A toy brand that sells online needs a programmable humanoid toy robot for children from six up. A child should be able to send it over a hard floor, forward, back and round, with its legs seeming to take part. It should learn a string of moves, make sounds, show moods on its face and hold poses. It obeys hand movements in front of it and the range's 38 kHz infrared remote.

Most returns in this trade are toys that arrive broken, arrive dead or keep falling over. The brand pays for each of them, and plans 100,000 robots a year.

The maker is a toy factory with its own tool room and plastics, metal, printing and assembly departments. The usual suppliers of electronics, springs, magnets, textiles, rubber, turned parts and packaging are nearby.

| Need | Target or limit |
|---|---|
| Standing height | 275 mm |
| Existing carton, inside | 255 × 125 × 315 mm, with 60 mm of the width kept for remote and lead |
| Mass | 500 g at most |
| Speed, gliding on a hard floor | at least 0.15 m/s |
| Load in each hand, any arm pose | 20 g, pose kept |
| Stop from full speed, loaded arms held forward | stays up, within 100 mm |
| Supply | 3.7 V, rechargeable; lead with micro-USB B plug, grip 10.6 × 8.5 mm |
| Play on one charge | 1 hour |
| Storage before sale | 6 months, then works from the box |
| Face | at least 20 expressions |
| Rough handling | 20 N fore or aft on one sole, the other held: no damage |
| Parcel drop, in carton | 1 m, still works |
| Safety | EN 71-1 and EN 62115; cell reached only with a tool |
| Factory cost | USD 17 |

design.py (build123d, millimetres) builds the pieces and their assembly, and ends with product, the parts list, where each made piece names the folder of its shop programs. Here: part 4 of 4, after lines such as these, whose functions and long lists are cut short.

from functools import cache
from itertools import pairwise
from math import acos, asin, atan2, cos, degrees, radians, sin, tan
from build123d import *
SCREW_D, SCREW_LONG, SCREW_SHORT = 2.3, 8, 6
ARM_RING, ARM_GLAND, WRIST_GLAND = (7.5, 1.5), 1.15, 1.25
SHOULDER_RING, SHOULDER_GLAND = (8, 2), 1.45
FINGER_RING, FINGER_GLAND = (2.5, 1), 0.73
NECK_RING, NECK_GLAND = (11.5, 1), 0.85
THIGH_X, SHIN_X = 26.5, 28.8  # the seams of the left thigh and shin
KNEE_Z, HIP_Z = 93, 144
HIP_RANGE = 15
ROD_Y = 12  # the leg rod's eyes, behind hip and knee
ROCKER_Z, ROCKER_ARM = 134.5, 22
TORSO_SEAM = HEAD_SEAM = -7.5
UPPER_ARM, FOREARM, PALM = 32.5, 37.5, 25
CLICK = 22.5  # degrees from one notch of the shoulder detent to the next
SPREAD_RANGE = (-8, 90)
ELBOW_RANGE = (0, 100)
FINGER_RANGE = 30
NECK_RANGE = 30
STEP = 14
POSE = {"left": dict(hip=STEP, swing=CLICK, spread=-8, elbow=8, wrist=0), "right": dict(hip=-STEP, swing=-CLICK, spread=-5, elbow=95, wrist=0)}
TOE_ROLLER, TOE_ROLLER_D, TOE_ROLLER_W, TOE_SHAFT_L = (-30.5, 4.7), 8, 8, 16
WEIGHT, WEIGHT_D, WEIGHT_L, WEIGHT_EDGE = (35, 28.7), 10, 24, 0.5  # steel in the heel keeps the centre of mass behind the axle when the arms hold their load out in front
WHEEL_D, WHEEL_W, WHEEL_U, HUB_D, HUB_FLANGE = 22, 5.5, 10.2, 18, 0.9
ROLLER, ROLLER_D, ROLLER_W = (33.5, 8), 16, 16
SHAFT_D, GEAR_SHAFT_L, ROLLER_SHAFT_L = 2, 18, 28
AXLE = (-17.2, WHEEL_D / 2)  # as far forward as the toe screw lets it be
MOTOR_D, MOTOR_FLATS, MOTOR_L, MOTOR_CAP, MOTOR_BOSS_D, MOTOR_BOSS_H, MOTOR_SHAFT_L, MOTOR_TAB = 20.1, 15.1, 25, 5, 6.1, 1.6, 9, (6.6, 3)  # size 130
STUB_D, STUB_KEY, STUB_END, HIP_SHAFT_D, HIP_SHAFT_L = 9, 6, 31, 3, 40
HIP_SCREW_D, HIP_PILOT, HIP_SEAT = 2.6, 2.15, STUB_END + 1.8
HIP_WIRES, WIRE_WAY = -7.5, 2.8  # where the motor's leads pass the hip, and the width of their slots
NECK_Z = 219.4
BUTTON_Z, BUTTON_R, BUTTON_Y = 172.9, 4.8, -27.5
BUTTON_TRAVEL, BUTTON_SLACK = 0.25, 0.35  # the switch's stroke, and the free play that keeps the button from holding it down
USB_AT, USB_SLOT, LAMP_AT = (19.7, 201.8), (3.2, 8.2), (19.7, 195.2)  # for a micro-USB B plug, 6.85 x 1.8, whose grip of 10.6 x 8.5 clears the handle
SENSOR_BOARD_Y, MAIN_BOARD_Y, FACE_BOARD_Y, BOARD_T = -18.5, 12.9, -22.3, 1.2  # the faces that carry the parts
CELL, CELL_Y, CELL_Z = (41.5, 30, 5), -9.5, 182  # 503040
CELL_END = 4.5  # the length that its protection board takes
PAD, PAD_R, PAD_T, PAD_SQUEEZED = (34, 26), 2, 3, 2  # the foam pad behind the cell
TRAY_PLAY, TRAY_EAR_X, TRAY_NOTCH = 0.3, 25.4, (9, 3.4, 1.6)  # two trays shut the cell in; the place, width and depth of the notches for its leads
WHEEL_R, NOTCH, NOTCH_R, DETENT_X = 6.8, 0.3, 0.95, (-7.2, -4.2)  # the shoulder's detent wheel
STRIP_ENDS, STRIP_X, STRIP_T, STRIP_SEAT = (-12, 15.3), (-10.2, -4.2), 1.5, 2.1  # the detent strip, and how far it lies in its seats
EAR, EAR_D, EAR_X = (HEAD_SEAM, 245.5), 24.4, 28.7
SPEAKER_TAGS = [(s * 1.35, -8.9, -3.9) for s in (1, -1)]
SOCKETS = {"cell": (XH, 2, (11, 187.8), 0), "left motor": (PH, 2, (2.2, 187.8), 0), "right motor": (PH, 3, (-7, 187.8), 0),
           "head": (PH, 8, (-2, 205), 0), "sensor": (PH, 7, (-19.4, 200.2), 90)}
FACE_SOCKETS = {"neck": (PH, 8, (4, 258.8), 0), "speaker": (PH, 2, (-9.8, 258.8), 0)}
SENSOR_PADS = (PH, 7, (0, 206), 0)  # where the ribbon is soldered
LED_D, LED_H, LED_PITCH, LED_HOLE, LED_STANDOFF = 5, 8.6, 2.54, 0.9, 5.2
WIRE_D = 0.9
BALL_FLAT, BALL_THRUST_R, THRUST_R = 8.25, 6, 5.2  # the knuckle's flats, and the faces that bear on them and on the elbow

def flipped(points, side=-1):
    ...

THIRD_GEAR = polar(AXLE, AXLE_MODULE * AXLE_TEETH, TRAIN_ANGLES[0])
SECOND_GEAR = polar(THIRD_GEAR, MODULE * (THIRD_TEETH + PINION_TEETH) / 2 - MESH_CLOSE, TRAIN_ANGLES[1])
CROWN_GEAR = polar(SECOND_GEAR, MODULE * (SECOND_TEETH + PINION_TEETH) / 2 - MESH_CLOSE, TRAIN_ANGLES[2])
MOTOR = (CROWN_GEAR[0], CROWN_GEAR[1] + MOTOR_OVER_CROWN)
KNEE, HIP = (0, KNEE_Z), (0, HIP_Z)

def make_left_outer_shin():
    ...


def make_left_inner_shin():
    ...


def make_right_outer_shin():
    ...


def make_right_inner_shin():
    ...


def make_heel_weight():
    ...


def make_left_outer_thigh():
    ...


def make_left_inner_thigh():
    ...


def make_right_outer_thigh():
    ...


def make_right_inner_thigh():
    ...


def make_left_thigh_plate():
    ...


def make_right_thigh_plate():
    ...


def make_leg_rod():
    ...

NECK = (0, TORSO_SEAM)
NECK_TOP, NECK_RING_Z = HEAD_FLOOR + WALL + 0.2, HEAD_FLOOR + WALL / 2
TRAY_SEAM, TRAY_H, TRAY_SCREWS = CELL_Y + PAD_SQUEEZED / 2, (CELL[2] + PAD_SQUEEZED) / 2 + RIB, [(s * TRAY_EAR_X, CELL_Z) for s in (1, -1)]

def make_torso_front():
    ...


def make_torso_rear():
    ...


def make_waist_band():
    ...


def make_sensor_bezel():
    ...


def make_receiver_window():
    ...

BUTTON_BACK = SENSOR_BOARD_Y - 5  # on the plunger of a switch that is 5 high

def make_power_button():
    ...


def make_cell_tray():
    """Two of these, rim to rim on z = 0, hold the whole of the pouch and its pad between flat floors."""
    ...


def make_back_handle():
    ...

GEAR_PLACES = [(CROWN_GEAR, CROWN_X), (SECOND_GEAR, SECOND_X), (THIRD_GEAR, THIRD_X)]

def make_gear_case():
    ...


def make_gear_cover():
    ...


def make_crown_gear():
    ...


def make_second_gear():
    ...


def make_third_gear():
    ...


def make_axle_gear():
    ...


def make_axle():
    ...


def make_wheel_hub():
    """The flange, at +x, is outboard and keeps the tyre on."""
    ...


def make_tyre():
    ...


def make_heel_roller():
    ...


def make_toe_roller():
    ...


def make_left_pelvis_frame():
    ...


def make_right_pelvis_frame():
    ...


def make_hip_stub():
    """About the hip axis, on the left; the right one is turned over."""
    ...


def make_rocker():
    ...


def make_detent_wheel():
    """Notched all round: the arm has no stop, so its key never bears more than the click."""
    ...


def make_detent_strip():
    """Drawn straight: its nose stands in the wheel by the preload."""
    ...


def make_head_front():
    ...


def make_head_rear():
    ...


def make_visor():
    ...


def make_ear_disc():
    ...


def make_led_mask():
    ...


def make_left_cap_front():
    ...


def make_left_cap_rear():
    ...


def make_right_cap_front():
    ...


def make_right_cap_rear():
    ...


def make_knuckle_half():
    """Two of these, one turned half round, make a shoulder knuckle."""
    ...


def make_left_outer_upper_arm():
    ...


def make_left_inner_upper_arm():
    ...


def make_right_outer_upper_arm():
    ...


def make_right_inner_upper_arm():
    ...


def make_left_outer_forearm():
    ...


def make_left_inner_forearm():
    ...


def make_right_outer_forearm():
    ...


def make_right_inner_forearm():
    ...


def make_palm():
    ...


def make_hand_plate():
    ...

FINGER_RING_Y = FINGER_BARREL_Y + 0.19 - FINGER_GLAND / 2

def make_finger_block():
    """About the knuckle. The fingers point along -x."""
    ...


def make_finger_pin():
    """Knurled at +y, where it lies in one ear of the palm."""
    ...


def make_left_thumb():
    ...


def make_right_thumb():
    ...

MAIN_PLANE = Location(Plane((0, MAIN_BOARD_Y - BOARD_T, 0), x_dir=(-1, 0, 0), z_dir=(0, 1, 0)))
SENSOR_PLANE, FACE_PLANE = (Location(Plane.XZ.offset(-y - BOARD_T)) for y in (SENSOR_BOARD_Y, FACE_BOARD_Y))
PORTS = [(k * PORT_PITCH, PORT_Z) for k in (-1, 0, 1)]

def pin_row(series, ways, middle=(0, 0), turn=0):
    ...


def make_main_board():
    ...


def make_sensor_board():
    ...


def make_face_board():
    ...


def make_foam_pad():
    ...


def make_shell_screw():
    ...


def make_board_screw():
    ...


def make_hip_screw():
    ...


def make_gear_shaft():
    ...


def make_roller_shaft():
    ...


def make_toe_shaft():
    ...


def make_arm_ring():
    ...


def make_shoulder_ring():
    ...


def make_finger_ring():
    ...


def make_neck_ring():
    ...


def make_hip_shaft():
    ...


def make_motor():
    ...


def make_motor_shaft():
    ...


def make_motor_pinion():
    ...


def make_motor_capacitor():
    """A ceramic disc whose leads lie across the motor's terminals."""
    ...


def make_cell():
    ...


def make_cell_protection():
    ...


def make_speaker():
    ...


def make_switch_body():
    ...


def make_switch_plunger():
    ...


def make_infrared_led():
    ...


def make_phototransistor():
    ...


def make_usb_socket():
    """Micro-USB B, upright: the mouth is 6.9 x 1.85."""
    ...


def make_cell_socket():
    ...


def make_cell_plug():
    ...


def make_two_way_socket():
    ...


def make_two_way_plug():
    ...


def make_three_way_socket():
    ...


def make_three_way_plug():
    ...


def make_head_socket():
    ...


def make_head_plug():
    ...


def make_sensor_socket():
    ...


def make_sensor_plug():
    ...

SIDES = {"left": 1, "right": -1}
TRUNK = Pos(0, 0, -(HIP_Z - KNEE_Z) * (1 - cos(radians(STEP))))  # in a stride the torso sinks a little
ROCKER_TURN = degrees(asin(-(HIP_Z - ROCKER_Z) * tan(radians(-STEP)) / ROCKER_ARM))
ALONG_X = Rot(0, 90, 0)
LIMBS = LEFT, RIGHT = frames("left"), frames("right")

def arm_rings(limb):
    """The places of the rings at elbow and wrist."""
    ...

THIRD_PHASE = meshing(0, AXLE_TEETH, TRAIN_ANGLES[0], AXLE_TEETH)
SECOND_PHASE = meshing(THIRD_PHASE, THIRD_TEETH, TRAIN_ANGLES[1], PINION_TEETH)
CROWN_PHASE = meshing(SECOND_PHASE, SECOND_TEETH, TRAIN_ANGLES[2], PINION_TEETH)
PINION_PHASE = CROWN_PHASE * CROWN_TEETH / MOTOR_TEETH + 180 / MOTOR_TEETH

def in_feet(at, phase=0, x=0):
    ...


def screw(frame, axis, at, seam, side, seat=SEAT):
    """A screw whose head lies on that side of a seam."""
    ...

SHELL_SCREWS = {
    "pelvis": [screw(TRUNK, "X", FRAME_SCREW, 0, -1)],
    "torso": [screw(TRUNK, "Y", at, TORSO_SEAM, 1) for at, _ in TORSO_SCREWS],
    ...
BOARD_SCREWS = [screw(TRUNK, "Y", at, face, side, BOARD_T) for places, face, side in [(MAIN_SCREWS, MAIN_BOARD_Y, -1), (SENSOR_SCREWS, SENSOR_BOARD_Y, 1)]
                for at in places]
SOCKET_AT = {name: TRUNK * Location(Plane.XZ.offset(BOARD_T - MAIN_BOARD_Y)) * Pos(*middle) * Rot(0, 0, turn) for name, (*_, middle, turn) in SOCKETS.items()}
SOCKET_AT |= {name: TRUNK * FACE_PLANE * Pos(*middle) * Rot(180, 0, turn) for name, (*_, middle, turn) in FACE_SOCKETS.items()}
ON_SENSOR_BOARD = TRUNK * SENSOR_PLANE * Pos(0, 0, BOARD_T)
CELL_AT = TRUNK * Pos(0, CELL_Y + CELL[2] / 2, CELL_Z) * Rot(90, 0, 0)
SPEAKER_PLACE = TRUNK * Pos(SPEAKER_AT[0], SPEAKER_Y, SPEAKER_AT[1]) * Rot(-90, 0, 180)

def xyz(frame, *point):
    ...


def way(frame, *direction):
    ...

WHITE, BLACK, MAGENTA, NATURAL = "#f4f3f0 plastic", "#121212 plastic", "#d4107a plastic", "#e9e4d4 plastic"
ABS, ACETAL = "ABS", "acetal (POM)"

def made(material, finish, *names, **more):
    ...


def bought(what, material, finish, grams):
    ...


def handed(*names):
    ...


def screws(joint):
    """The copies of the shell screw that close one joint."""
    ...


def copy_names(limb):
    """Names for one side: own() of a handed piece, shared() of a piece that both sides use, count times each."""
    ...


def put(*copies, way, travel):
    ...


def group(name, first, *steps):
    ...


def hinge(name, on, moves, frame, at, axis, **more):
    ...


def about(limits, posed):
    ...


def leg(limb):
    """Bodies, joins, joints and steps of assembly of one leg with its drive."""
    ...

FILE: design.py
def arm(limb):
    """The same for one arm. Every joint is posed by hand and keeps its setting by a detent or by a squeezed rubber ring."""
    own, shared = copy_names(limb)
    name, side = limb["name"], limb["side"]
    pose, knuckles = POSE[name], [shared("Knuckle half", k, 2) for k in range(2)][::side]
    spread_ring, elbow_ring, wrist_ring = shared("Shoulder friction ring"), *(shared("Arm friction ring", k, 2) for k in range(2))
    finger_rings = [shared("Finger friction ring", k, 2) for k in range(2)]
    bodies = {
        f"{name} shoulder": [own("cap front"), own("cap rear"), shared("Detent wheel"), spread_ring, *screws(f"{name} cap")],
        f"{name} upper arm": [*knuckles, own("outer upper arm"), own("inner upper arm"), elbow_ring, *screws(f"{name} elbow")],
        f"{name} forearm": [own("outer forearm"), own("inner forearm"), *screws(f"{name} forearm")],
        f"{name} hand": [shared("Palm"), shared("Hand plate"), own("thumb"), shared("Finger pin"), wrist_ring],
        f"{name} fingers": [shared("Finger block"), *finger_rings],
    }
    glued = [knuckles, [knuckles[0], own("outer upper arm")], [own("inner upper arm"), own("outer upper arm")], [shared("Hand plate"), shared("Palm")],
             [own("thumb"), shared("Palm")]]
    joins = [*([*pair, "glue"] for pair in glued), [shared("Finger pin"), shared("Palm"), "press"]]
    spread, elbow = about(SPREAD_RANGE, pose["spread"]), about(ELBOW_RANGE, pose["elbow"])
    clear = {f"{name} shoulder spread": 10 - pose["spread"]}
    joints = [
        hinge(f"{name} shoulder swing", "torso", f"{name} shoulder", limb["cap"], (0, 0, 0), (-1, 0, 0),
              holds_by=[shared("Detent strip"), shared("Detent wheel")], after={f"{name} shoulder spread": 25 - pose["spread"], f"{name} elbow": elbow[0]}),
        hinge(f"{name} shoulder spread", f"{name} shoulder", f"{name} upper arm", limb["upper arm"], (0, 0, 0), (0, -side, 0), range=spread,
              holds_by=[spread_ring, knuckles[0]]),
        hinge(f"{name} elbow", f"{name} upper arm", f"{name} forearm", limb["forearm"], (0, 0, 0), (-1, 0, 0), range=elbow,
              holds_by=[elbow_ring, own("outer forearm")], after=clear),
        hinge(f"{name} wrist", f"{name} forearm", f"{name} hand", limb["wrist"], (0, 0, 0), (0, 0, 1), holds_by=[wrist_ring, own("outer forearm")],
              after=clear),
        hinge(f"{name} fingers", f"{name} hand", f"{name} fingers", limb["fingers"], (0, 0, 0), (0, -1, 0), range=[0, FINGER_RANGE],
              holds_by=[finger_rings[0], shared("Palm")]),
    ]
    stops = [{"joint": f"{name} {joint}", "at": at, "between": pair} for joint, ends, pairs in [
        ("shoulder spread", spread, [[knuckles[1], own("cap front")], [knuckles[0], own("cap front")]]),
        ("elbow", elbow, [[own("outer forearm"), own("outer upper arm")]] * 2),
        ("fingers", [0, FINGER_RANGE], [[shared("Finger block"), shared("Palm")]] * 2)] for at, pair in zip(ends, pairs)]
    across = lambda link, sense: way(limb[link], sense * side, 0, 0)
    steps = [
        group(f"{name} fingers", shared("Finger block"), *(put(ring, way=way(limb["hand"], 0, s, 0), travel=5) for ring, s in zip(finger_rings, (1, -1)))),
        group(f"{name} hand", shared("Palm"), put(own("thumb"), way=way(limb["hand"], -1, 0, 0), travel=12),
              put(shared("Hand plate"), way=way(limb["hand"], 1, 0, 0), travel=24),
              put(f"@{name} fingers", way=way(limb["hand"], 0, 0, -1), travel=12), put(shared("Finger pin"), way=way(limb["hand"], 0, 1, 0), travel=26),
              put(wrist_ring, way=way(limb["hand"], 0, 0, 1), travel=4)),
        group(f"{name} knuckle", knuckles[0], put(knuckles[1], way=across("upper arm", -1), travel=8)),
        group(f"{name} elbow cheek", own("outer upper arm"), put(elbow_ring, way=across("upper arm", -1), travel=12)),
        group(f"{name} cap front", own("cap front"), put(spread_ring, way=way(limb["cap"], 0, 1, 0), travel=12)),
        group(f"{name} arm", own("outer forearm"), put(f"@{name} hand", way=across("forearm", -1), travel=20),
              put(own("inner forearm"), way=across("forearm", -1), travel=20),
              put(*screws(f"{name} forearm"), way=across("forearm", -1), travel=20), put(f"@{name} elbow cheek", way=across("upper arm", 1), travel=18),
              put(f"@{name} knuckle", way=across("upper arm", -1), travel=15),
              put(own("inner upper arm"), way=across("upper arm", -1), travel=18), put(*screws(f"{name} elbow"), way=across("upper arm", -1), travel=20),
              put(f"@{name} cap front", way=way(limb["cap"], 0, -1, 0), travel=18), put(own("cap rear"), way=way(limb["cap"], 0, 1, 0), travel=18),
              put(*screws(f"{name} cap"), way=way(limb["cap"], 0, 1, 0), travel=24), put(shared("Detent wheel"), way=across("cap", -1), travel=6)),
    ]
    return dict(bodies=bodies, joins=joins, joints=joints, stops=stops, steps=steps)


def stride():
    """Both feet roll; the chain of links starts at the right one. Thigh and rod make a parallelogram in each leg, and the rocker swings the thighs against each other."""
    swing = {limb["name"]: about((-HIP_RANGE, HIP_RANGE), POSE[limb["name"]]["hip"]) for limb in LIMBS}
    joints = [
        hinge("right knee", "right lower leg", "right thigh", RIGHT["thigh"], (0, *KNEE), (1, 0, 0), range=swing["right"]),
        hinge("right hip", "right thigh", "torso", RIGHT["thigh"], (0, *HIP), (-1, 0, 0), range=swing["right"]),
        hinge("right rod", "right lower leg", "right rod", RIGHT["rod"], (0, ROD_Y, KNEE_Z), (1, 0, 0)),
        hinge("pelvis rocker", "torso", "rocker", TRUNK, (0, 0, ROCKER_Z), (0, 0, 1)),
        hinge("left hip", "torso", "left thigh", LEFT["thigh"], (0, *HIP), (1, 0, 0), range=swing["left"]),
        hinge("left knee", "left thigh", "left lower leg", LEFT["thigh"], (0, *KNEE), (-1, 0, 0), range=swing["left"]),
        hinge("left rod", "torso", "left rod", LEFT["rod"], (0, ROD_Y, HIP_Z), (1, 0, 0)),
    ]
    loops = [{"between": ["right rod", "torso"], "at": xyz(RIGHT["rod"], 0, ROD_Y, HIP_Z), "axis": [1, 0, 0]},
             {"between": ["left rod", "left lower leg"], "at": xyz(LEFT["rod"], 0, ROD_Y, KNEE_Z), "axis": [1, 0, 0]},
             *({"type": "slot", "between": [f"{limb['name']} thigh", "rocker"],
                "at": xyz(TRUNK * Rot(0, 0, ROCKER_TURN), limb["side"] * ROCKER_ARM, 0, ROCKER_Z),
                "axis": [1, 0, 0], "along": way(limb["thigh"], limb["side"] * (HIP_Z - ROCKER_Z) / ROCKER_ARM, 0, 1)} for limb in LIMBS)]
    stops = [{"joint": f"{limb['name']} hip", "at": at, "between": [f"Hip stub-{n + 1}", f"{limb['name'].title()} pelvis frame-1"]}
             for n, limb in enumerate(LIMBS) for at in swing[limb["name"]]]
    return dict(joints=joints, loops=loops, stops=stops)


# ---------------------------------------------------------------- Leads

def lead(colour, start, end, *stations):
    """One wire. A station is (body, frame, point); start and end are its directions there, and between them it runs smoothly."""
    places = [Vector(xyz(frame, *point)) for _, frame, point in stations]
    middle = [((b - a).normalized() + (c - b).normalized()).normalized() for a, b, c in zip(places, places[1:], places[2:])]
    return {"d": WIRE_D, "finish": f"{colour} plastic",
            "through": [[body, list(at), list(on)] for (body, *_), at, on in zip(stations, places, [start, *middle, end])]}


def in_torso(*points, body="torso"):
    return [(body, TRUNK, point) for point in points]


def from_plug(name, body="torso"):
    series, ways, *_ = (SOCKETS | FACE_SOCKETS)[name]
    return [(body, SOCKET_AT[name], (x, 0, series[-2])) for x, _ in pin_row(series, ways)]


def motor_leads(limb):
    """Down the torso, through the groove beside the hip's axis, down the thigh, and past the knee's axis to the motor's tags. They take the plug's outer ways."""
    name, side, leads = limb["name"], limb["side"], []
    ways, start = from_plug(f"{name} motor")[::side], abs(SOCKETS[f"{name} motor"][2][0])
    for colour, plug, k in zip(("red", "black"), (ways[0], ways[-1]), (-1, 1)):
        torso = [(start + 0.8 + k, -1.2, 183), (9.5 + 0.6 * k, -1.8, 165), (13.2 + 0.5 * k, -7.2, 155), (13.8 + 0.5 * k, HIP_WIRES - 0.3, 148 + 0.2 * k)]
        thigh = [(-9.3, HIP_WIRES - 0.1, HIP_Z + 0.5 * k), (-5.6, HIP_WIRES - 0.1, HIP_Z - 0.2 + 0.5 * k), (-2.3 + 0.6 * k, -9, 138), (-1 + 0.6 * k, -12, 124),
                 (1.8 + 0.6 * k, -10.5, 110)]
        shin = [(0.6 * k, -8.5, 100), (0.6 * k, -7.5, 89), (0.6 * k, 1.5 + 6 * (k > 0), 79 + 1.5 * k),
                (0.6 * k, MOTOR[0] + k * MOTOR_TAB[0], MOTOR[1] + MOTOR_L + MOTOR_TAB[1])]
        leads.append(lead(colour, (0, -1, 0), (0, 0, -1), plug, *in_torso(*flipped(torso, side)),
                          *((f"{name} thigh", limb["thigh"], p) for p in flipped(thigh, side)),
                          *((f"{name} lower leg", limb["shin"], p) for p in flipped(shin, side))))
    return leads


def torso_leads():
    ahead, back, leads = (0, -1, 0), (0, 1, 0), []
    for colour, plug, k in zip(("red", "black"), from_plug("cell"), (-1, 1)):
        z = CELL_Z + TRAY_NOTCH[0] - 0.6 * k
        bow = [(CELL[0] / 2, CELL_Y + 0.3, z), (23.4, CELL_Y + 0.5, z), (26.4, -5.4, z - 0.6), (22.5, -2, z - 1.2), (15 + k, -1.8, z - 2.4)]
        leads.append(lead(colour, (1, 0, 0), back, *in_torso(*bow), plug))
    for k, (plug, (x, z)) in enumerate(zip(from_plug("sensor"), pin_row(*SENSOR_PADS))):
        leads.append(lead("grey", ahead, ahead, plug, *in_torso((-17 + 0.3 * k, -1.8, 198.4 + 1.3 * k), (-11.5 + 1.4 * k, -9.5, 202.4 + 0.8 * k),
            (x, SENSOR_BOARD_Y + BOARD_T, z))))
    for k, (plug, end) in enumerate(zip(from_plug("head"), from_plug("neck", "head"))):
        x, y, top = 0.6 * (k - 3.5), TORSO_SEAM + (-1) ** k * 0.5, xyz(end[1], *end[2])[0]
        leads.append(lead("grey", ahead, ahead, plug, *in_torso((2.2 * x - 1, -4.8, 209), (x, y, NECK_Z - 2.5)),
                          *in_torso((x, y, NECK_Z + 6), (0.8 * top, -6, 243), (top, -7.5, 254.5), body="head"), end))
    for colour, plug, tag, k in zip(("blue", "white"), from_plug("speaker", "head"), SPEAKER_TAGS, (-1, 1)):
        leads.append(lead(colour, back, back, plug, *in_torso((-9.6 + k, -7.8, 254), (-8 + k, -5, 242), (-3.2 + 1.2 * k, -3.2, 237 - 0.6 * k), body="head"),
                          ("head", SPEAKER_PLACE, tag)))
    return leads


if __name__ == "__main__":
    assembly = Compound(children=[
        TRUNK * make_torso_front(),  # Torso front-1
        TRUNK * make_torso_rear(),  # Torso rear-1
        TRUNK * make_waist_band(),  # Waist band-1
        TRUNK * make_sensor_bezel(),  # Sensor bezel-1
        TRUNK * make_receiver_window(),  # Receiver window-1
        TRUNK * make_power_button(),  # Power button-1
        TRUNK * make_back_handle(),  # Back handle-1
        TRUNK * make_head_front(),  # Head front-1
        TRUNK * make_head_rear(),  # Head rear-1
        TRUNK * make_visor(),  # Visor-1
        TRUNK * make_led_mask(),  # LED mask-1
        *[TRUNK * Pos(side * EAR_X, *EAR) * Rot(0, side * 90, 0) * make_ear_disc() for side in (1, -1)],  # Ear disc
        LEFT["shin"] * make_left_outer_shin(),  # Left outer shin-1
        LEFT["shin"] * make_left_inner_shin(),  # Left inner shin-1
        RIGHT["shin"] * make_right_outer_shin(),  # Right outer shin-1
        RIGHT["shin"] * make_right_inner_shin(),  # Right inner shin-1
        LEFT["thigh"] * make_left_outer_thigh(),  # Left outer thigh-1
        LEFT["thigh"] * make_left_inner_thigh(),  # Left inner thigh-1
        LEFT["thigh"] * make_left_thigh_plate(),  # Left thigh plate-1
        RIGHT["thigh"] * make_right_outer_thigh(),  # Right outer thigh-1
        RIGHT["thigh"] * make_right_inner_thigh(),  # Right inner thigh-1
        RIGHT["thigh"] * make_right_thigh_plate(),  # Right thigh plate-1
        *[limb["rod"] * make_leg_rod() for limb in LIMBS],  # Leg rod
        LEFT["cap"] * make_left_cap_front(),  # Left cap front-1
        LEFT["cap"] * make_left_cap_rear(),  # Left cap rear-1
        RIGHT["cap"] * make_right_cap_front(),  # Right cap front-1
        RIGHT["cap"] * make_right_cap_rear(),  # Right cap rear-1
        *[limb["upper arm"] * Rot(0, 0, turn) * make_knuckle_half() for limb in LIMBS for turn in (0, 180)],  # Knuckle half
        LEFT["upper arm"] * make_left_outer_upper_arm(),  # Left outer upper arm-1
        LEFT["upper arm"] * make_left_inner_upper_arm(),  # Left inner upper arm-1
        RIGHT["upper arm"] * make_right_outer_upper_arm(),  # Right outer upper arm-1
        RIGHT["upper arm"] * make_right_inner_upper_arm(),  # Right inner upper arm-1
        LEFT["forearm"] * make_left_outer_forearm(),  # Left outer forearm-1
        LEFT["forearm"] * make_left_inner_forearm(),  # Left inner forearm-1
        RIGHT["forearm"] * make_right_outer_forearm(),  # Right outer forearm-1
        RIGHT["forearm"] * make_right_inner_forearm(),  # Right inner forearm-1
        *[limb["hand"] * make_palm() for limb in LIMBS],  # Palm
        *[limb["hand"] * make_hand_plate() for limb in LIMBS],  # Hand plate
        *[limb["fingers"] * make_finger_block() for limb in LIMBS],  # Finger block
        LEFT["wrist"] * make_left_thumb(),  # Left thumb-1
        RIGHT["wrist"] * make_right_thumb(),  # Right thumb-1
        *[limb["fingers"] * make_finger_pin() for limb in LIMBS],  # Finger pin
        *[limb["upper arm"] * Pos(0, 0.05 - BALL_FLAT - SHOULDER_GLAND / 2, 0) * Rot(90, 0, 0) * make_shoulder_ring() for limb in LIMBS],  # Shoulder friction ring
        *[place * make_arm_ring() for limb in LIMBS for place in arm_rings(limb)],  # Arm friction ring
        *[limb["fingers"] * Pos(0, side * FINGER_RING_Y, 0) * Rot(90, 0, 0) * make_finger_ring() for limb in LIMBS for side in (1, -1)],  # Finger friction ring
        TRUNK * Pos(*NECK, NECK_RING_Z) * make_neck_ring(),  # Neck friction ring-1
        *[limb["cap"] * Pos(limb["side"] * sum(DETENT_X) / 2, 0, 0) * make_detent_wheel() for limb in LIMBS],  # Detent wheel
        *[limb["shoulder"] * Pos(limb["side"] * sum(STRIP_X) / 2, 0, 0) * make_detent_strip() for limb in LIMBS],  # Detent strip
        TRUNK * make_left_pelvis_frame(),  # Left pelvis frame-1
        TRUNK * make_right_pelvis_frame(),  # Right pelvis frame-1
        *[limb["stub"] * make_hip_stub() for limb in LIMBS],  # Hip stub
        TRUNK * Pos(-HIP_SHAFT_L / 2, *HIP) * ALONG_X * make_hip_shaft(),  # Hip cross shaft-1
        TRUNK * Pos(0, 0, ROCKER_Z) * Rot(0, 0, ROCKER_TURN) * make_rocker(),  # Rocker-1
        *[limb["shin"] * make_gear_case() for limb in LIMBS],  # Gear case
        *[limb["shin"] * make_gear_cover() for limb in LIMBS],  # Gear cover
        *[limb["motor"] * make_motor() for limb in LIMBS],  # Motor
        *[limb["motor"] * make_motor_shaft() for limb in LIMBS],  # Motor shaft
        *[limb["motor"] * make_motor_capacitor() for limb in LIMBS],  # Motor capacitor
        *[limb["motor"] * Rot(0, 0, PINION_PHASE) * make_motor_pinion() for limb in LIMBS],  # Motor pinion
        *[place * make_crown_gear() for place in in_feet(CROWN_GEAR, CROWN_PHASE)],  # Crown gear
        *[place * make_second_gear() for place in in_feet(SECOND_GEAR, SECOND_PHASE)],  # Second gear
        *[place * make_third_gear() for place in in_feet(THIRD_GEAR, THIRD_PHASE)],  # Third gear
        *[place * make_axle_gear() for place in in_feet(AXLE)],  # Axle gear
        *[limb["shin"] * Pos(-GEAR_SHAFT_L / 2, *at) * ALONG_X * make_gear_shaft() for limb in LIMBS for at, _ in GEAR_PLACES],  # Gear shaft
        *[place * make_axle() for place in in_feet(AXLE)],  # Axle

        *[place * Rot(0, 90 - 90 * side, 0) * Pos(WHEEL_U + WHEEL_W / 2, 0, 0) * make_wheel_hub() for place in in_feet(AXLE) for side in (1, -1)],  # Wheel hub
        *[place * Pos(side * (WHEEL_U + (WHEEL_W - HUB_FLANGE) / 2), 0, 0) * make_tyre() for place in in_feet(AXLE) for side in (1, -1)],  # Tyre
        *[place * make_heel_roller() for place in in_feet(ROLLER)],  # Heel roller
        *[place * ALONG_X * make_roller_shaft() for place in in_feet(ROLLER, x=-ROLLER_SHAFT_L / 2)],  # Roller shaft
        *[place * make_toe_roller() for place in in_feet(TOE_ROLLER)],  # Toe roller
        *[place * ALONG_X * make_toe_shaft() for place in in_feet(TOE_ROLLER, x=-TOE_SHAFT_L / 2)],  # Toe shaft
        *[place * make_heel_weight() for place in in_feet(WEIGHT)],  # Heel weight
        TRUNK * MAIN_PLANE * make_main_board(),  # Main board-1
        TRUNK * SENSOR_PLANE * make_sensor_board(),  # Sensor board-1
        TRUNK * FACE_PLANE * make_face_board(),  # Face board-1
        TRUNK * MAIN_PLANE * Pos(-USB_AT[0], USB_AT[1], BOARD_T) * Rot(0, 0, -90) * make_usb_socket(),  # USB socket-1
        SOCKET_AT["cell"] * make_cell_socket(),  # Cell socket-1
        SOCKET_AT["cell"] * make_cell_plug(),  # Cell plug-1
        *[SOCKET_AT[name] * make_two_way_socket() for name in ("left motor", "speaker")],  # Two-way socket
        *[SOCKET_AT[name] * make_two_way_plug() for name in ("left motor", "speaker")],  # Two-way plug
        SOCKET_AT["right motor"] * make_three_way_socket(),  # Three-way socket-1
        SOCKET_AT["right motor"] * make_three_way_plug(),  # Three-way plug-1
        *[SOCKET_AT[name] * make_head_socket() for name in ("head", "neck")],  # Head socket
        *[SOCKET_AT[name] * make_head_plug() for name in ("head", "neck")],  # Head plug
        SOCKET_AT["sensor"] * make_sensor_socket(),  # Sensor socket-1
        SOCKET_AT["sensor"] * make_sensor_plug(),  # Sensor plug-1
        *[ON_SENSOR_BOARD * Pos(*at, LED_STANDOFF) * make_infrared_led() for at in PORTS[::2]],  # Infrared LED
        ON_SENSOR_BOARD * Pos(*PORTS[1], LED_STANDOFF) * make_phototransistor(),  # Phototransistor-1
        ON_SENSOR_BOARD * Pos(0, BUTTON_Z) * make_switch_body(),  # Switch body-1
        ON_SENSOR_BOARD * Pos(0, BUTTON_Z) * make_switch_plunger(),  # Switch plunger-1
        CELL_AT * make_cell(),  # Cell-1
        CELL_AT * make_cell_protection(),  # Cell protection-1
        CELL_AT * Pos(-CELL_END / 2, 0, -PAD_T) * make_foam_pad(),  # Foam pad-1
        *[TRUNK * Pos(0, TRAY_SEAM, CELL_Z) * Rot(turn, 0, 0) * make_cell_tray() for turn in (-90, 90)],  # Cell tray
        SPEAKER_PLACE * make_speaker(),  # Speaker-1
        *[place * make_shell_screw() for places in SHELL_SCREWS.values() for place in places],  # Shell screw
        *[place * make_board_screw() for place in BOARD_SCREWS],  # Board screw
        *[screw(limb["thigh"], "X", HIP, 0, limb["side"], HIP_SEAT - THIGH_X) * make_hip_screw() for limb in LIMBS],  # Hip screw
    ])

    legs, arms, gait = [leg(limb) for limb in LIMBS], [arm(limb) for limb in LIMBS], stride()
    gathered = lambda key: [item for part in (gait, *legs, *arms) for item in part.get(key, [])]
    front, back, above = (0, -1, 0), (0, 1, 0), (0, 0, 1)
    sockets, plugs = ([f"{name} {piece}-1" for name in ("Cell", "Two-way", "Three-way", "Head", "Sensor")] for piece in ("socket", "plug"))
    face_sockets, face_plugs = ([f"{name} {piece}-2" for name in ("Head", "Two-way")] for piece in ("socket", "plug"))
    main_screws, sensor_screws = ([f"Board screw-{k}" for k in numbers] for numbers in ((1, 2, 3), (4, 5)))
    optics = ["Infrared LED-1", "Infrared LED-2", "Phototransistor-1"]
    motor, cell, switch = "small brushed DC motor 130, 3.7 V, 13000 rpm", "lithium polymer pouch cell 503040, 3.7 V, 600 mAh, with protection circuit and leads", "tactile switch 6 x 6 x 5, surface mount, 3.5 N"

    product = {
        "name": "Sophie programmable humanoid toy robot",
        "yearly": 100000,
        "pieces": {
            **made(ABS, WHITE, "Torso front", "Torso rear", "Head front", "Head rear", "Cell tray"),
            **made(ABS, WHITE, *handed("outer shin", "inner shin", "outer thigh", "inner thigh", "pelvis frame", "cap front", "cap rear", "outer upper arm",
                                       "inner upper arm", "outer forearm", "inner forearm")),
            **made(ABS, BLACK, "Waist band", "Sensor bezel", "Back handle", "LED mask", "Knuckle half", "Palm", "Finger block",
                   *handed("thumb", "thigh plate")),
            **made(ABS, MAGENTA, "Ear disc", "Power button"),
            **made(ABS, "#dde8f3 plastic", "Hand plate"),
            **made("PC", BLACK, "Visor", "Receiver window"),  # dyed, not filled: the LEDs and infrared shine through
            **made(ACETAL, NATURAL, "Gear case", "Gear cover", "Wheel hub", "Hip stub", "Rocker", "Detent wheel", "Second gear", "Axle gear", "Heel roller",
                   "Toe roller"),
            **made(ACETAL, NATURAL, "Detent strip", flexible=True),
            **made(ACETAL, BLACK, "Leg rod"),
            **made("PA6", NATURAL, "Crown gear", "Third gear"),
            **made("TPE", "dark grey rubber", "Tyre"),
            **made("foam", "black foam", "Foam pad"),
            **made("cold-heading steel C10C", "nickel", "Axle"),
            **made("cold-heading steel C10C", "zinc steel", "Heel weight"),
            **made("cold-heading steel C10C", "blackened steel", "Finger pin"),
            **made("FR4", "green", "Main board", "Sensor board", "Face board"),
            "Shell screw": {"bought": f"TAPPING {SCREW_D}x{SCREW_LONG}"},
            "Board screw": {"bought": f"TAPPING {SCREW_D}x{SCREW_SHORT}"},
            "Hip screw": {"bought": f"TAPPING {HIP_SCREW_D}x{SCREW_LONG}"},
            "Gear shaft": {"bought": f"ISO2338 {SHAFT_D}x{GEAR_SHAFT_L}"},
            "Roller shaft": {"bought": f"ISO2338 {SHAFT_D}x{ROLLER_SHAFT_L}"},
            "Toe shaft": {"bought": f"ISO2338 {SHAFT_D}x{TOE_SHAFT_L}"},
            "Shoulder friction ring": {"bought": "ORING {}x{}".format(*SHOULDER_RING)},
            "Arm friction ring": {"bought": "ORING {}x{}".format(*ARM_RING)},
            "Finger friction ring": {"bought": "ORING {}x{}".format(*FINGER_RING)},
            "Neck friction ring": {"bought": "ORING {}x{}".format(*NECK_RING)},
            "Hip cross shaft": {"bought": f"ISO2338 {HIP_SHAFT_D}x{HIP_SHAFT_L}"},
            "Motor": bought(motor, "steel", "zinc steel", 16.6),
            "Motor shaft": bought(motor, "steel", "steel", 0.27),
            "Motor pinion": bought("motor pinion, module 0.5, 8 teeth, for a 2 mm shaft", ACETAL, NATURAL, 0.07),
            "Motor capacitor": bought("ceramic disc capacitor 100 nF 50 V", "ceramic", "orange plastic", 0.1),
            "Cell": bought(cell, "foil pouch, lithium polymer", "silver foil", 12),
            "Cell protection": bought(cell, "circuit board under polyimide tape", "yellow tape", 0.75),
            "Speaker": bought("mylar cone speaker, 28 mm, 8 ohm, 0.5 W", "zinc steel", "black", 5.5),
            "Switch body": bought(switch, "pa6", "black plastic", 0.25),
            "Switch plunger": bought(switch, "pom", "grey plastic", 0.03),
            "Infrared LED": bought("infrared emitting diode 5 mm, 940 nm, 100 mA, dark case", "epoxy", BLACK, 0.3),
            "Phototransistor": bought("infrared phototransistor 5 mm, 940 nm, dark case", "epoxy", BLACK, 0.3),
            "USB socket": bought("micro-USB B socket, upright, Molex 105133, 5 V 1.8 A", "stainless steel", "nickel", 0.25),
            **{f"Cell {piece}": bought(f"JST XH {piece}, 2 ways, 3 A", "PA6", "white plastic", 0.2) for piece in ("socket", "plug")},
            **{f"{name} {piece}": bought(f"JST PH {piece}, {SOCKETS[use][1]} ways, 2 A", "PA6", "white plastic", 0.06 * SOCKETS[use][1])
               for name, use in [("Two-way", "left motor"), ("Three-way", "right motor"), ("Head", "head"), ("Sensor", "sensor")] for piece in ("socket", "plug")},
        },
        "bodies": {
            **legs[1]["bodies"], **legs[0]["bodies"],
            "torso": ["Torso front-1", "Torso rear-1", "Waist band-1", "Sensor bezel-1", "Receiver window-1", "Back handle-1", "Left pelvis frame-1",
                      "Right pelvis frame-1", "Hip cross shaft-1",
                      "Detent strip-1", "Detent strip-2", "Main board-1", "Sensor board-1", "USB socket-1", "Switch body-1", "Cell-1", "Cell protection-1",
                      "Foam pad-1", "Cell tray-1", "Cell tray-2", "Neck friction ring-1",
                      *sockets, *plugs, *optics, *screws("pelvis"), *screws("torso"), *screws("cell"), *main_screws, *sensor_screws],
            "rocker": ["Rocker-1"],
            "plunger": ["Switch plunger-1"],
            "button": ["Power button-1"],
            "head": ["Head front-1", "Head rear-1", "Visor-1", "LED mask-1", "Ear disc-1", "Ear disc-2", "Face board-1", "Speaker-1", *screws("face board"),
                     *screws("head"), *screws("chin"), *face_sockets, *face_plugs],
            **arms[0]["bodies"], **arms[1]["bodies"],
        },
        "joins": [
            *gathered("joins"),
            *([piece, "Torso front-1", "glue"] for piece in ("Waist band-1", "Sensor bezel-1", "Receiver window-1")),
            ["Back handle-1", "Torso rear-1", "glue"], ["Visor-1", "Head front-1", "glue"], ["Foam pad-1", "Cell-1", "glue"],
            *([piece, "Head rear-1", "glue"] for piece in ("Speaker-1", "Ear disc-1", "Ear disc-2")),
            *([piece, "Main board-1", "solder"] for piece in (*sockets, "USB socket-1")),
            *([piece, "Face board-1", "solder"] for piece in face_sockets),
            *([piece, "Sensor board-1", "solder"] for piece in (*optics, "Switch body-1")),
            *([plug, socket, "press"] for plug, socket in zip(plugs + face_plugs, sockets + face_sockets)),  # the plugs hold by their friction lock, and pull out by hand
        ],
        "joints": [
            *gathered("joints"),
            hinge("neck", "torso", "head", TRUNK, (*NECK, NECK_Z), above, range=[-NECK_RANGE, NECK_RANGE], holds_by=["Neck friction ring-1", "Head rear-1"]),
            {"name": "power switch", "type": "slide", "on": "torso", "moves": "plunger", "at": xyz(TRUNK, 0, BUTTON_BACK, BUTTON_Z), "axis": back,
             "range": [0, BUTTON_TRAVEL]},
            {"name": "button play", "type": "slide", "on": "plunger", "moves": "button", "at": xyz(TRUNK, 0, BUTTON_Y, BUTTON_Z), "axis": back,
             "range": [-BUTTON_SLACK, 0]},
        ],
        "stops": [*gathered("stops"), *({"joint": "neck", "at": at, "between": ["Head rear-1", "Torso rear-1"]} for at in (-NECK_RANGE, NECK_RANGE)),
                  {"joint": "power switch", "at": BUTTON_TRAVEL, "between": ["Switch plunger-1", "Switch body-1"]},
                  {"joint": "button play", "at": -BUTTON_SLACK, "between": ["Power button-1", "Torso front-1"]},
                  {"joint": "button play", "at": 0, "between": ["Power button-1", "Switch plunger-1"]}],
        "loops": gathered("loops"),
        "couples": gathered("couples"),
        "bends": [[f"Detent strip-{k}", f"Detent wheel-{k}"] for k in (1, 2)],
        "rolls": {"along": front, "wheels": [["left wheels", "Tyre-1"], ["right wheels", "Tyre-3"], ["left roller", "Heel roller-1"],
            ["right roller", "Heel roller-2"]]},
        # 57.6:1 at 70 % from a motor that gives 0.7 mN m at its best, and 3 at stall on a full cell behind bridge and fuse. At 80 % duty, the controller's most: 0.2 m/s on the floor
        "drives": [{"joint": f"{name} wheels", "by": [f"Motor-{k + 1}", f"Motor shaft-{k + 1}"], "rated": 0.028, "peak": 0.12, "speed": 1050}
                   for k, name in enumerate(SIDES)],
        "tools": [{"on": f"Palm-{k + 1}", "at": xyz(limb["hand"], -3, 0, -PALM + 3), "payload_kg": 0.02} for k, limb in enumerate(LIMBS)],
        # VBAT: the cell, 3.7 V, 3 A at most through its protection, by the red and black pair and the XH plug (3 A) to the main board. It feeds only
        #   the MAX16054 and its AO3401A. Each push of the power button switches VSYS on or off, whatever the controller does; off, the toy draws 12 uA.
        # VSYS feeds two DRV8837 bridges (each motor 0.25 A running and 1.1 A stalled, by its own pair down the leg, through a resettable fuse
        #   that holds 0.35 A and trips at 0.75 A) and the PAM8302 (speaker 0.25 A, by the head's lead and on by the blue and white pair).
        # 3V3: the MCP1700 on VSYS, 250 mA. It feeds controller and sound memory; the face board, 20 mA, by the head's lead of eight wires; and the sensor board, 45 mA, by seven.
        #   Emitters, the echo's amplifier and the remote receiver each have a pin of the controller, which also switches the toy off when it is idle or the cell is low.
        # VBUS: the micro-USB socket, 5 V, 0.27 A into the BQ21040 charger. Wires are 26 AWG and the other plugs JST PH, both good for 2 A.
        # The leads are cut 40 mm longer than drawn, so that they can be plugged with the shells apart; the spare lies folded inside
        "cables": [*motor_leads(LEFT), *motor_leads(RIGHT), *torso_leads()],
        "order": [
            *gathered("steps"),
            group("sensor board", "Sensor board-1", put("Switch body-1", "Switch plunger-1", way=front, travel=5), put(*optics, way=front, travel=8)),
            group("main board", "Main board-1", put("USB socket-1", way=back, travel=5), put(*sockets, way=front, travel=5)),
            group("chest", "Torso front-1", put("Waist band-1", way=front, travel=22),
                  put("Sensor bezel-1", "Receiver window-1", "Power button-1", way=back, travel=30),
                  put("@sensor board", way=back, travel=30), put(*sensor_screws, way=back, travel=18), put("Cell tray-1", way=back, travel=12),
                  put("Cell-1", "Cell protection-1", way=back, travel=10), put("Foam pad-1", way=back, travel=5), put("Cell tray-2", way=back, travel=8),
                  put(*screws("cell"), way=back, travel=12)),
            # The plugs go in last, with their leads on, just before the back or the head is closed; the neck's ring passes over the head's loose plug
            group("back", "Torso rear-1", put("Back handle-1", way=back, travel=8), put("@main board", way=front, travel=28),
                  put(*main_screws, way=front, travel=28), put(*plugs, way=front, travel=20)),
            group("face board", "Face board-1", put(*face_sockets, way=back, travel=5), put("LED mask-1", way=front, travel=5)),
            group("face", "Head front-1", put("@face board", way=back, travel=22), put(*screws("face board"), way=back, travel=24), put(*face_plugs, way=back, travel=15)),
            group("nape", "Head rear-1", put("Speaker-1", way=front, travel=15)),
            {"put": ["Left pelvis frame-1"]},
            put("Hip stub-1", way=(-1, 0, 0), travel=32), put("Hip cross shaft-1", "Rocker-1", way=(-1, 0, 0), travel=30),
            put("Hip stub-2", way=(-1, 0, 0), travel=12),
            put("Right pelvis frame-1", way=(-1, 0, 0), travel=32), put(*screws("pelvis"), way=(-1, 0, 0), travel=12),
            *gathered("fitting"),
            put("@chest", way=front, travel=35),
            put("Detent strip-1", "Detent strip-2", way=back, travel=15),
            {"put": ["@left arm"], "path": [[0, 5, 0], way(LEFT["shoulder"], 1.3, 0, 0), [0, 20, 0]]}, put("@right arm", way=back, travel=20),
            put("@back", way=back, travel=35), put(*screws("torso"), way=back, travel=35), put("Neck friction ring-1", way=above, travel=7),
            put("@face", way=front, travel=15), put("Ear disc-1", "Ear disc-2", way=back, travel=16), put("@nape", way=back, travel=18),
            put(*screws("head"), way=back, travel=30), put(*screws("chin"), way=front, travel=30), put("Visor-1", way=front, travel=8),
        ],
        "show": [
            {"move": {"power switch": BUTTON_TRAVEL}, "seconds": 0.2},
            {"move": {"power switch": 0}, "light": True, "seconds": 0.3},
            {"move": {"right hip": 2 * STEP, "roll": 30}, "seconds": 0.9},
            {"move": {"right hip": 0, "roll": 60}, "seconds": 0.9},
            {"move": {"right hip": STEP, "roll": 140, "left shoulder spread": 25, "right shoulder spread": 20, "neck": 25}, "seconds": 1.2},
            {"move": {"left shoulder swing": 4 * CLICK, "left elbow": 60, "left wrist": 90, "left fingers": FINGER_RANGE, "right elbow": -70,
                      "right fingers": FINGER_RANGE, "right wrist": -90}, "seconds": 1.2},
            {"move": {"left shoulder spread": 65, "right shoulder swing": 3 * CLICK, "right shoulder spread": 55, "neck": -25}, "seconds": 1},
            {"move": {"left shoulder spread": 25, "left elbow": 20, "right elbow": -20, "neck": 0}, "seconds": 0.8},
        ],
        "spec": {"grams": 380, "size": [None, None, 275], "volts": 3.7, "run_hours": 1},
    }
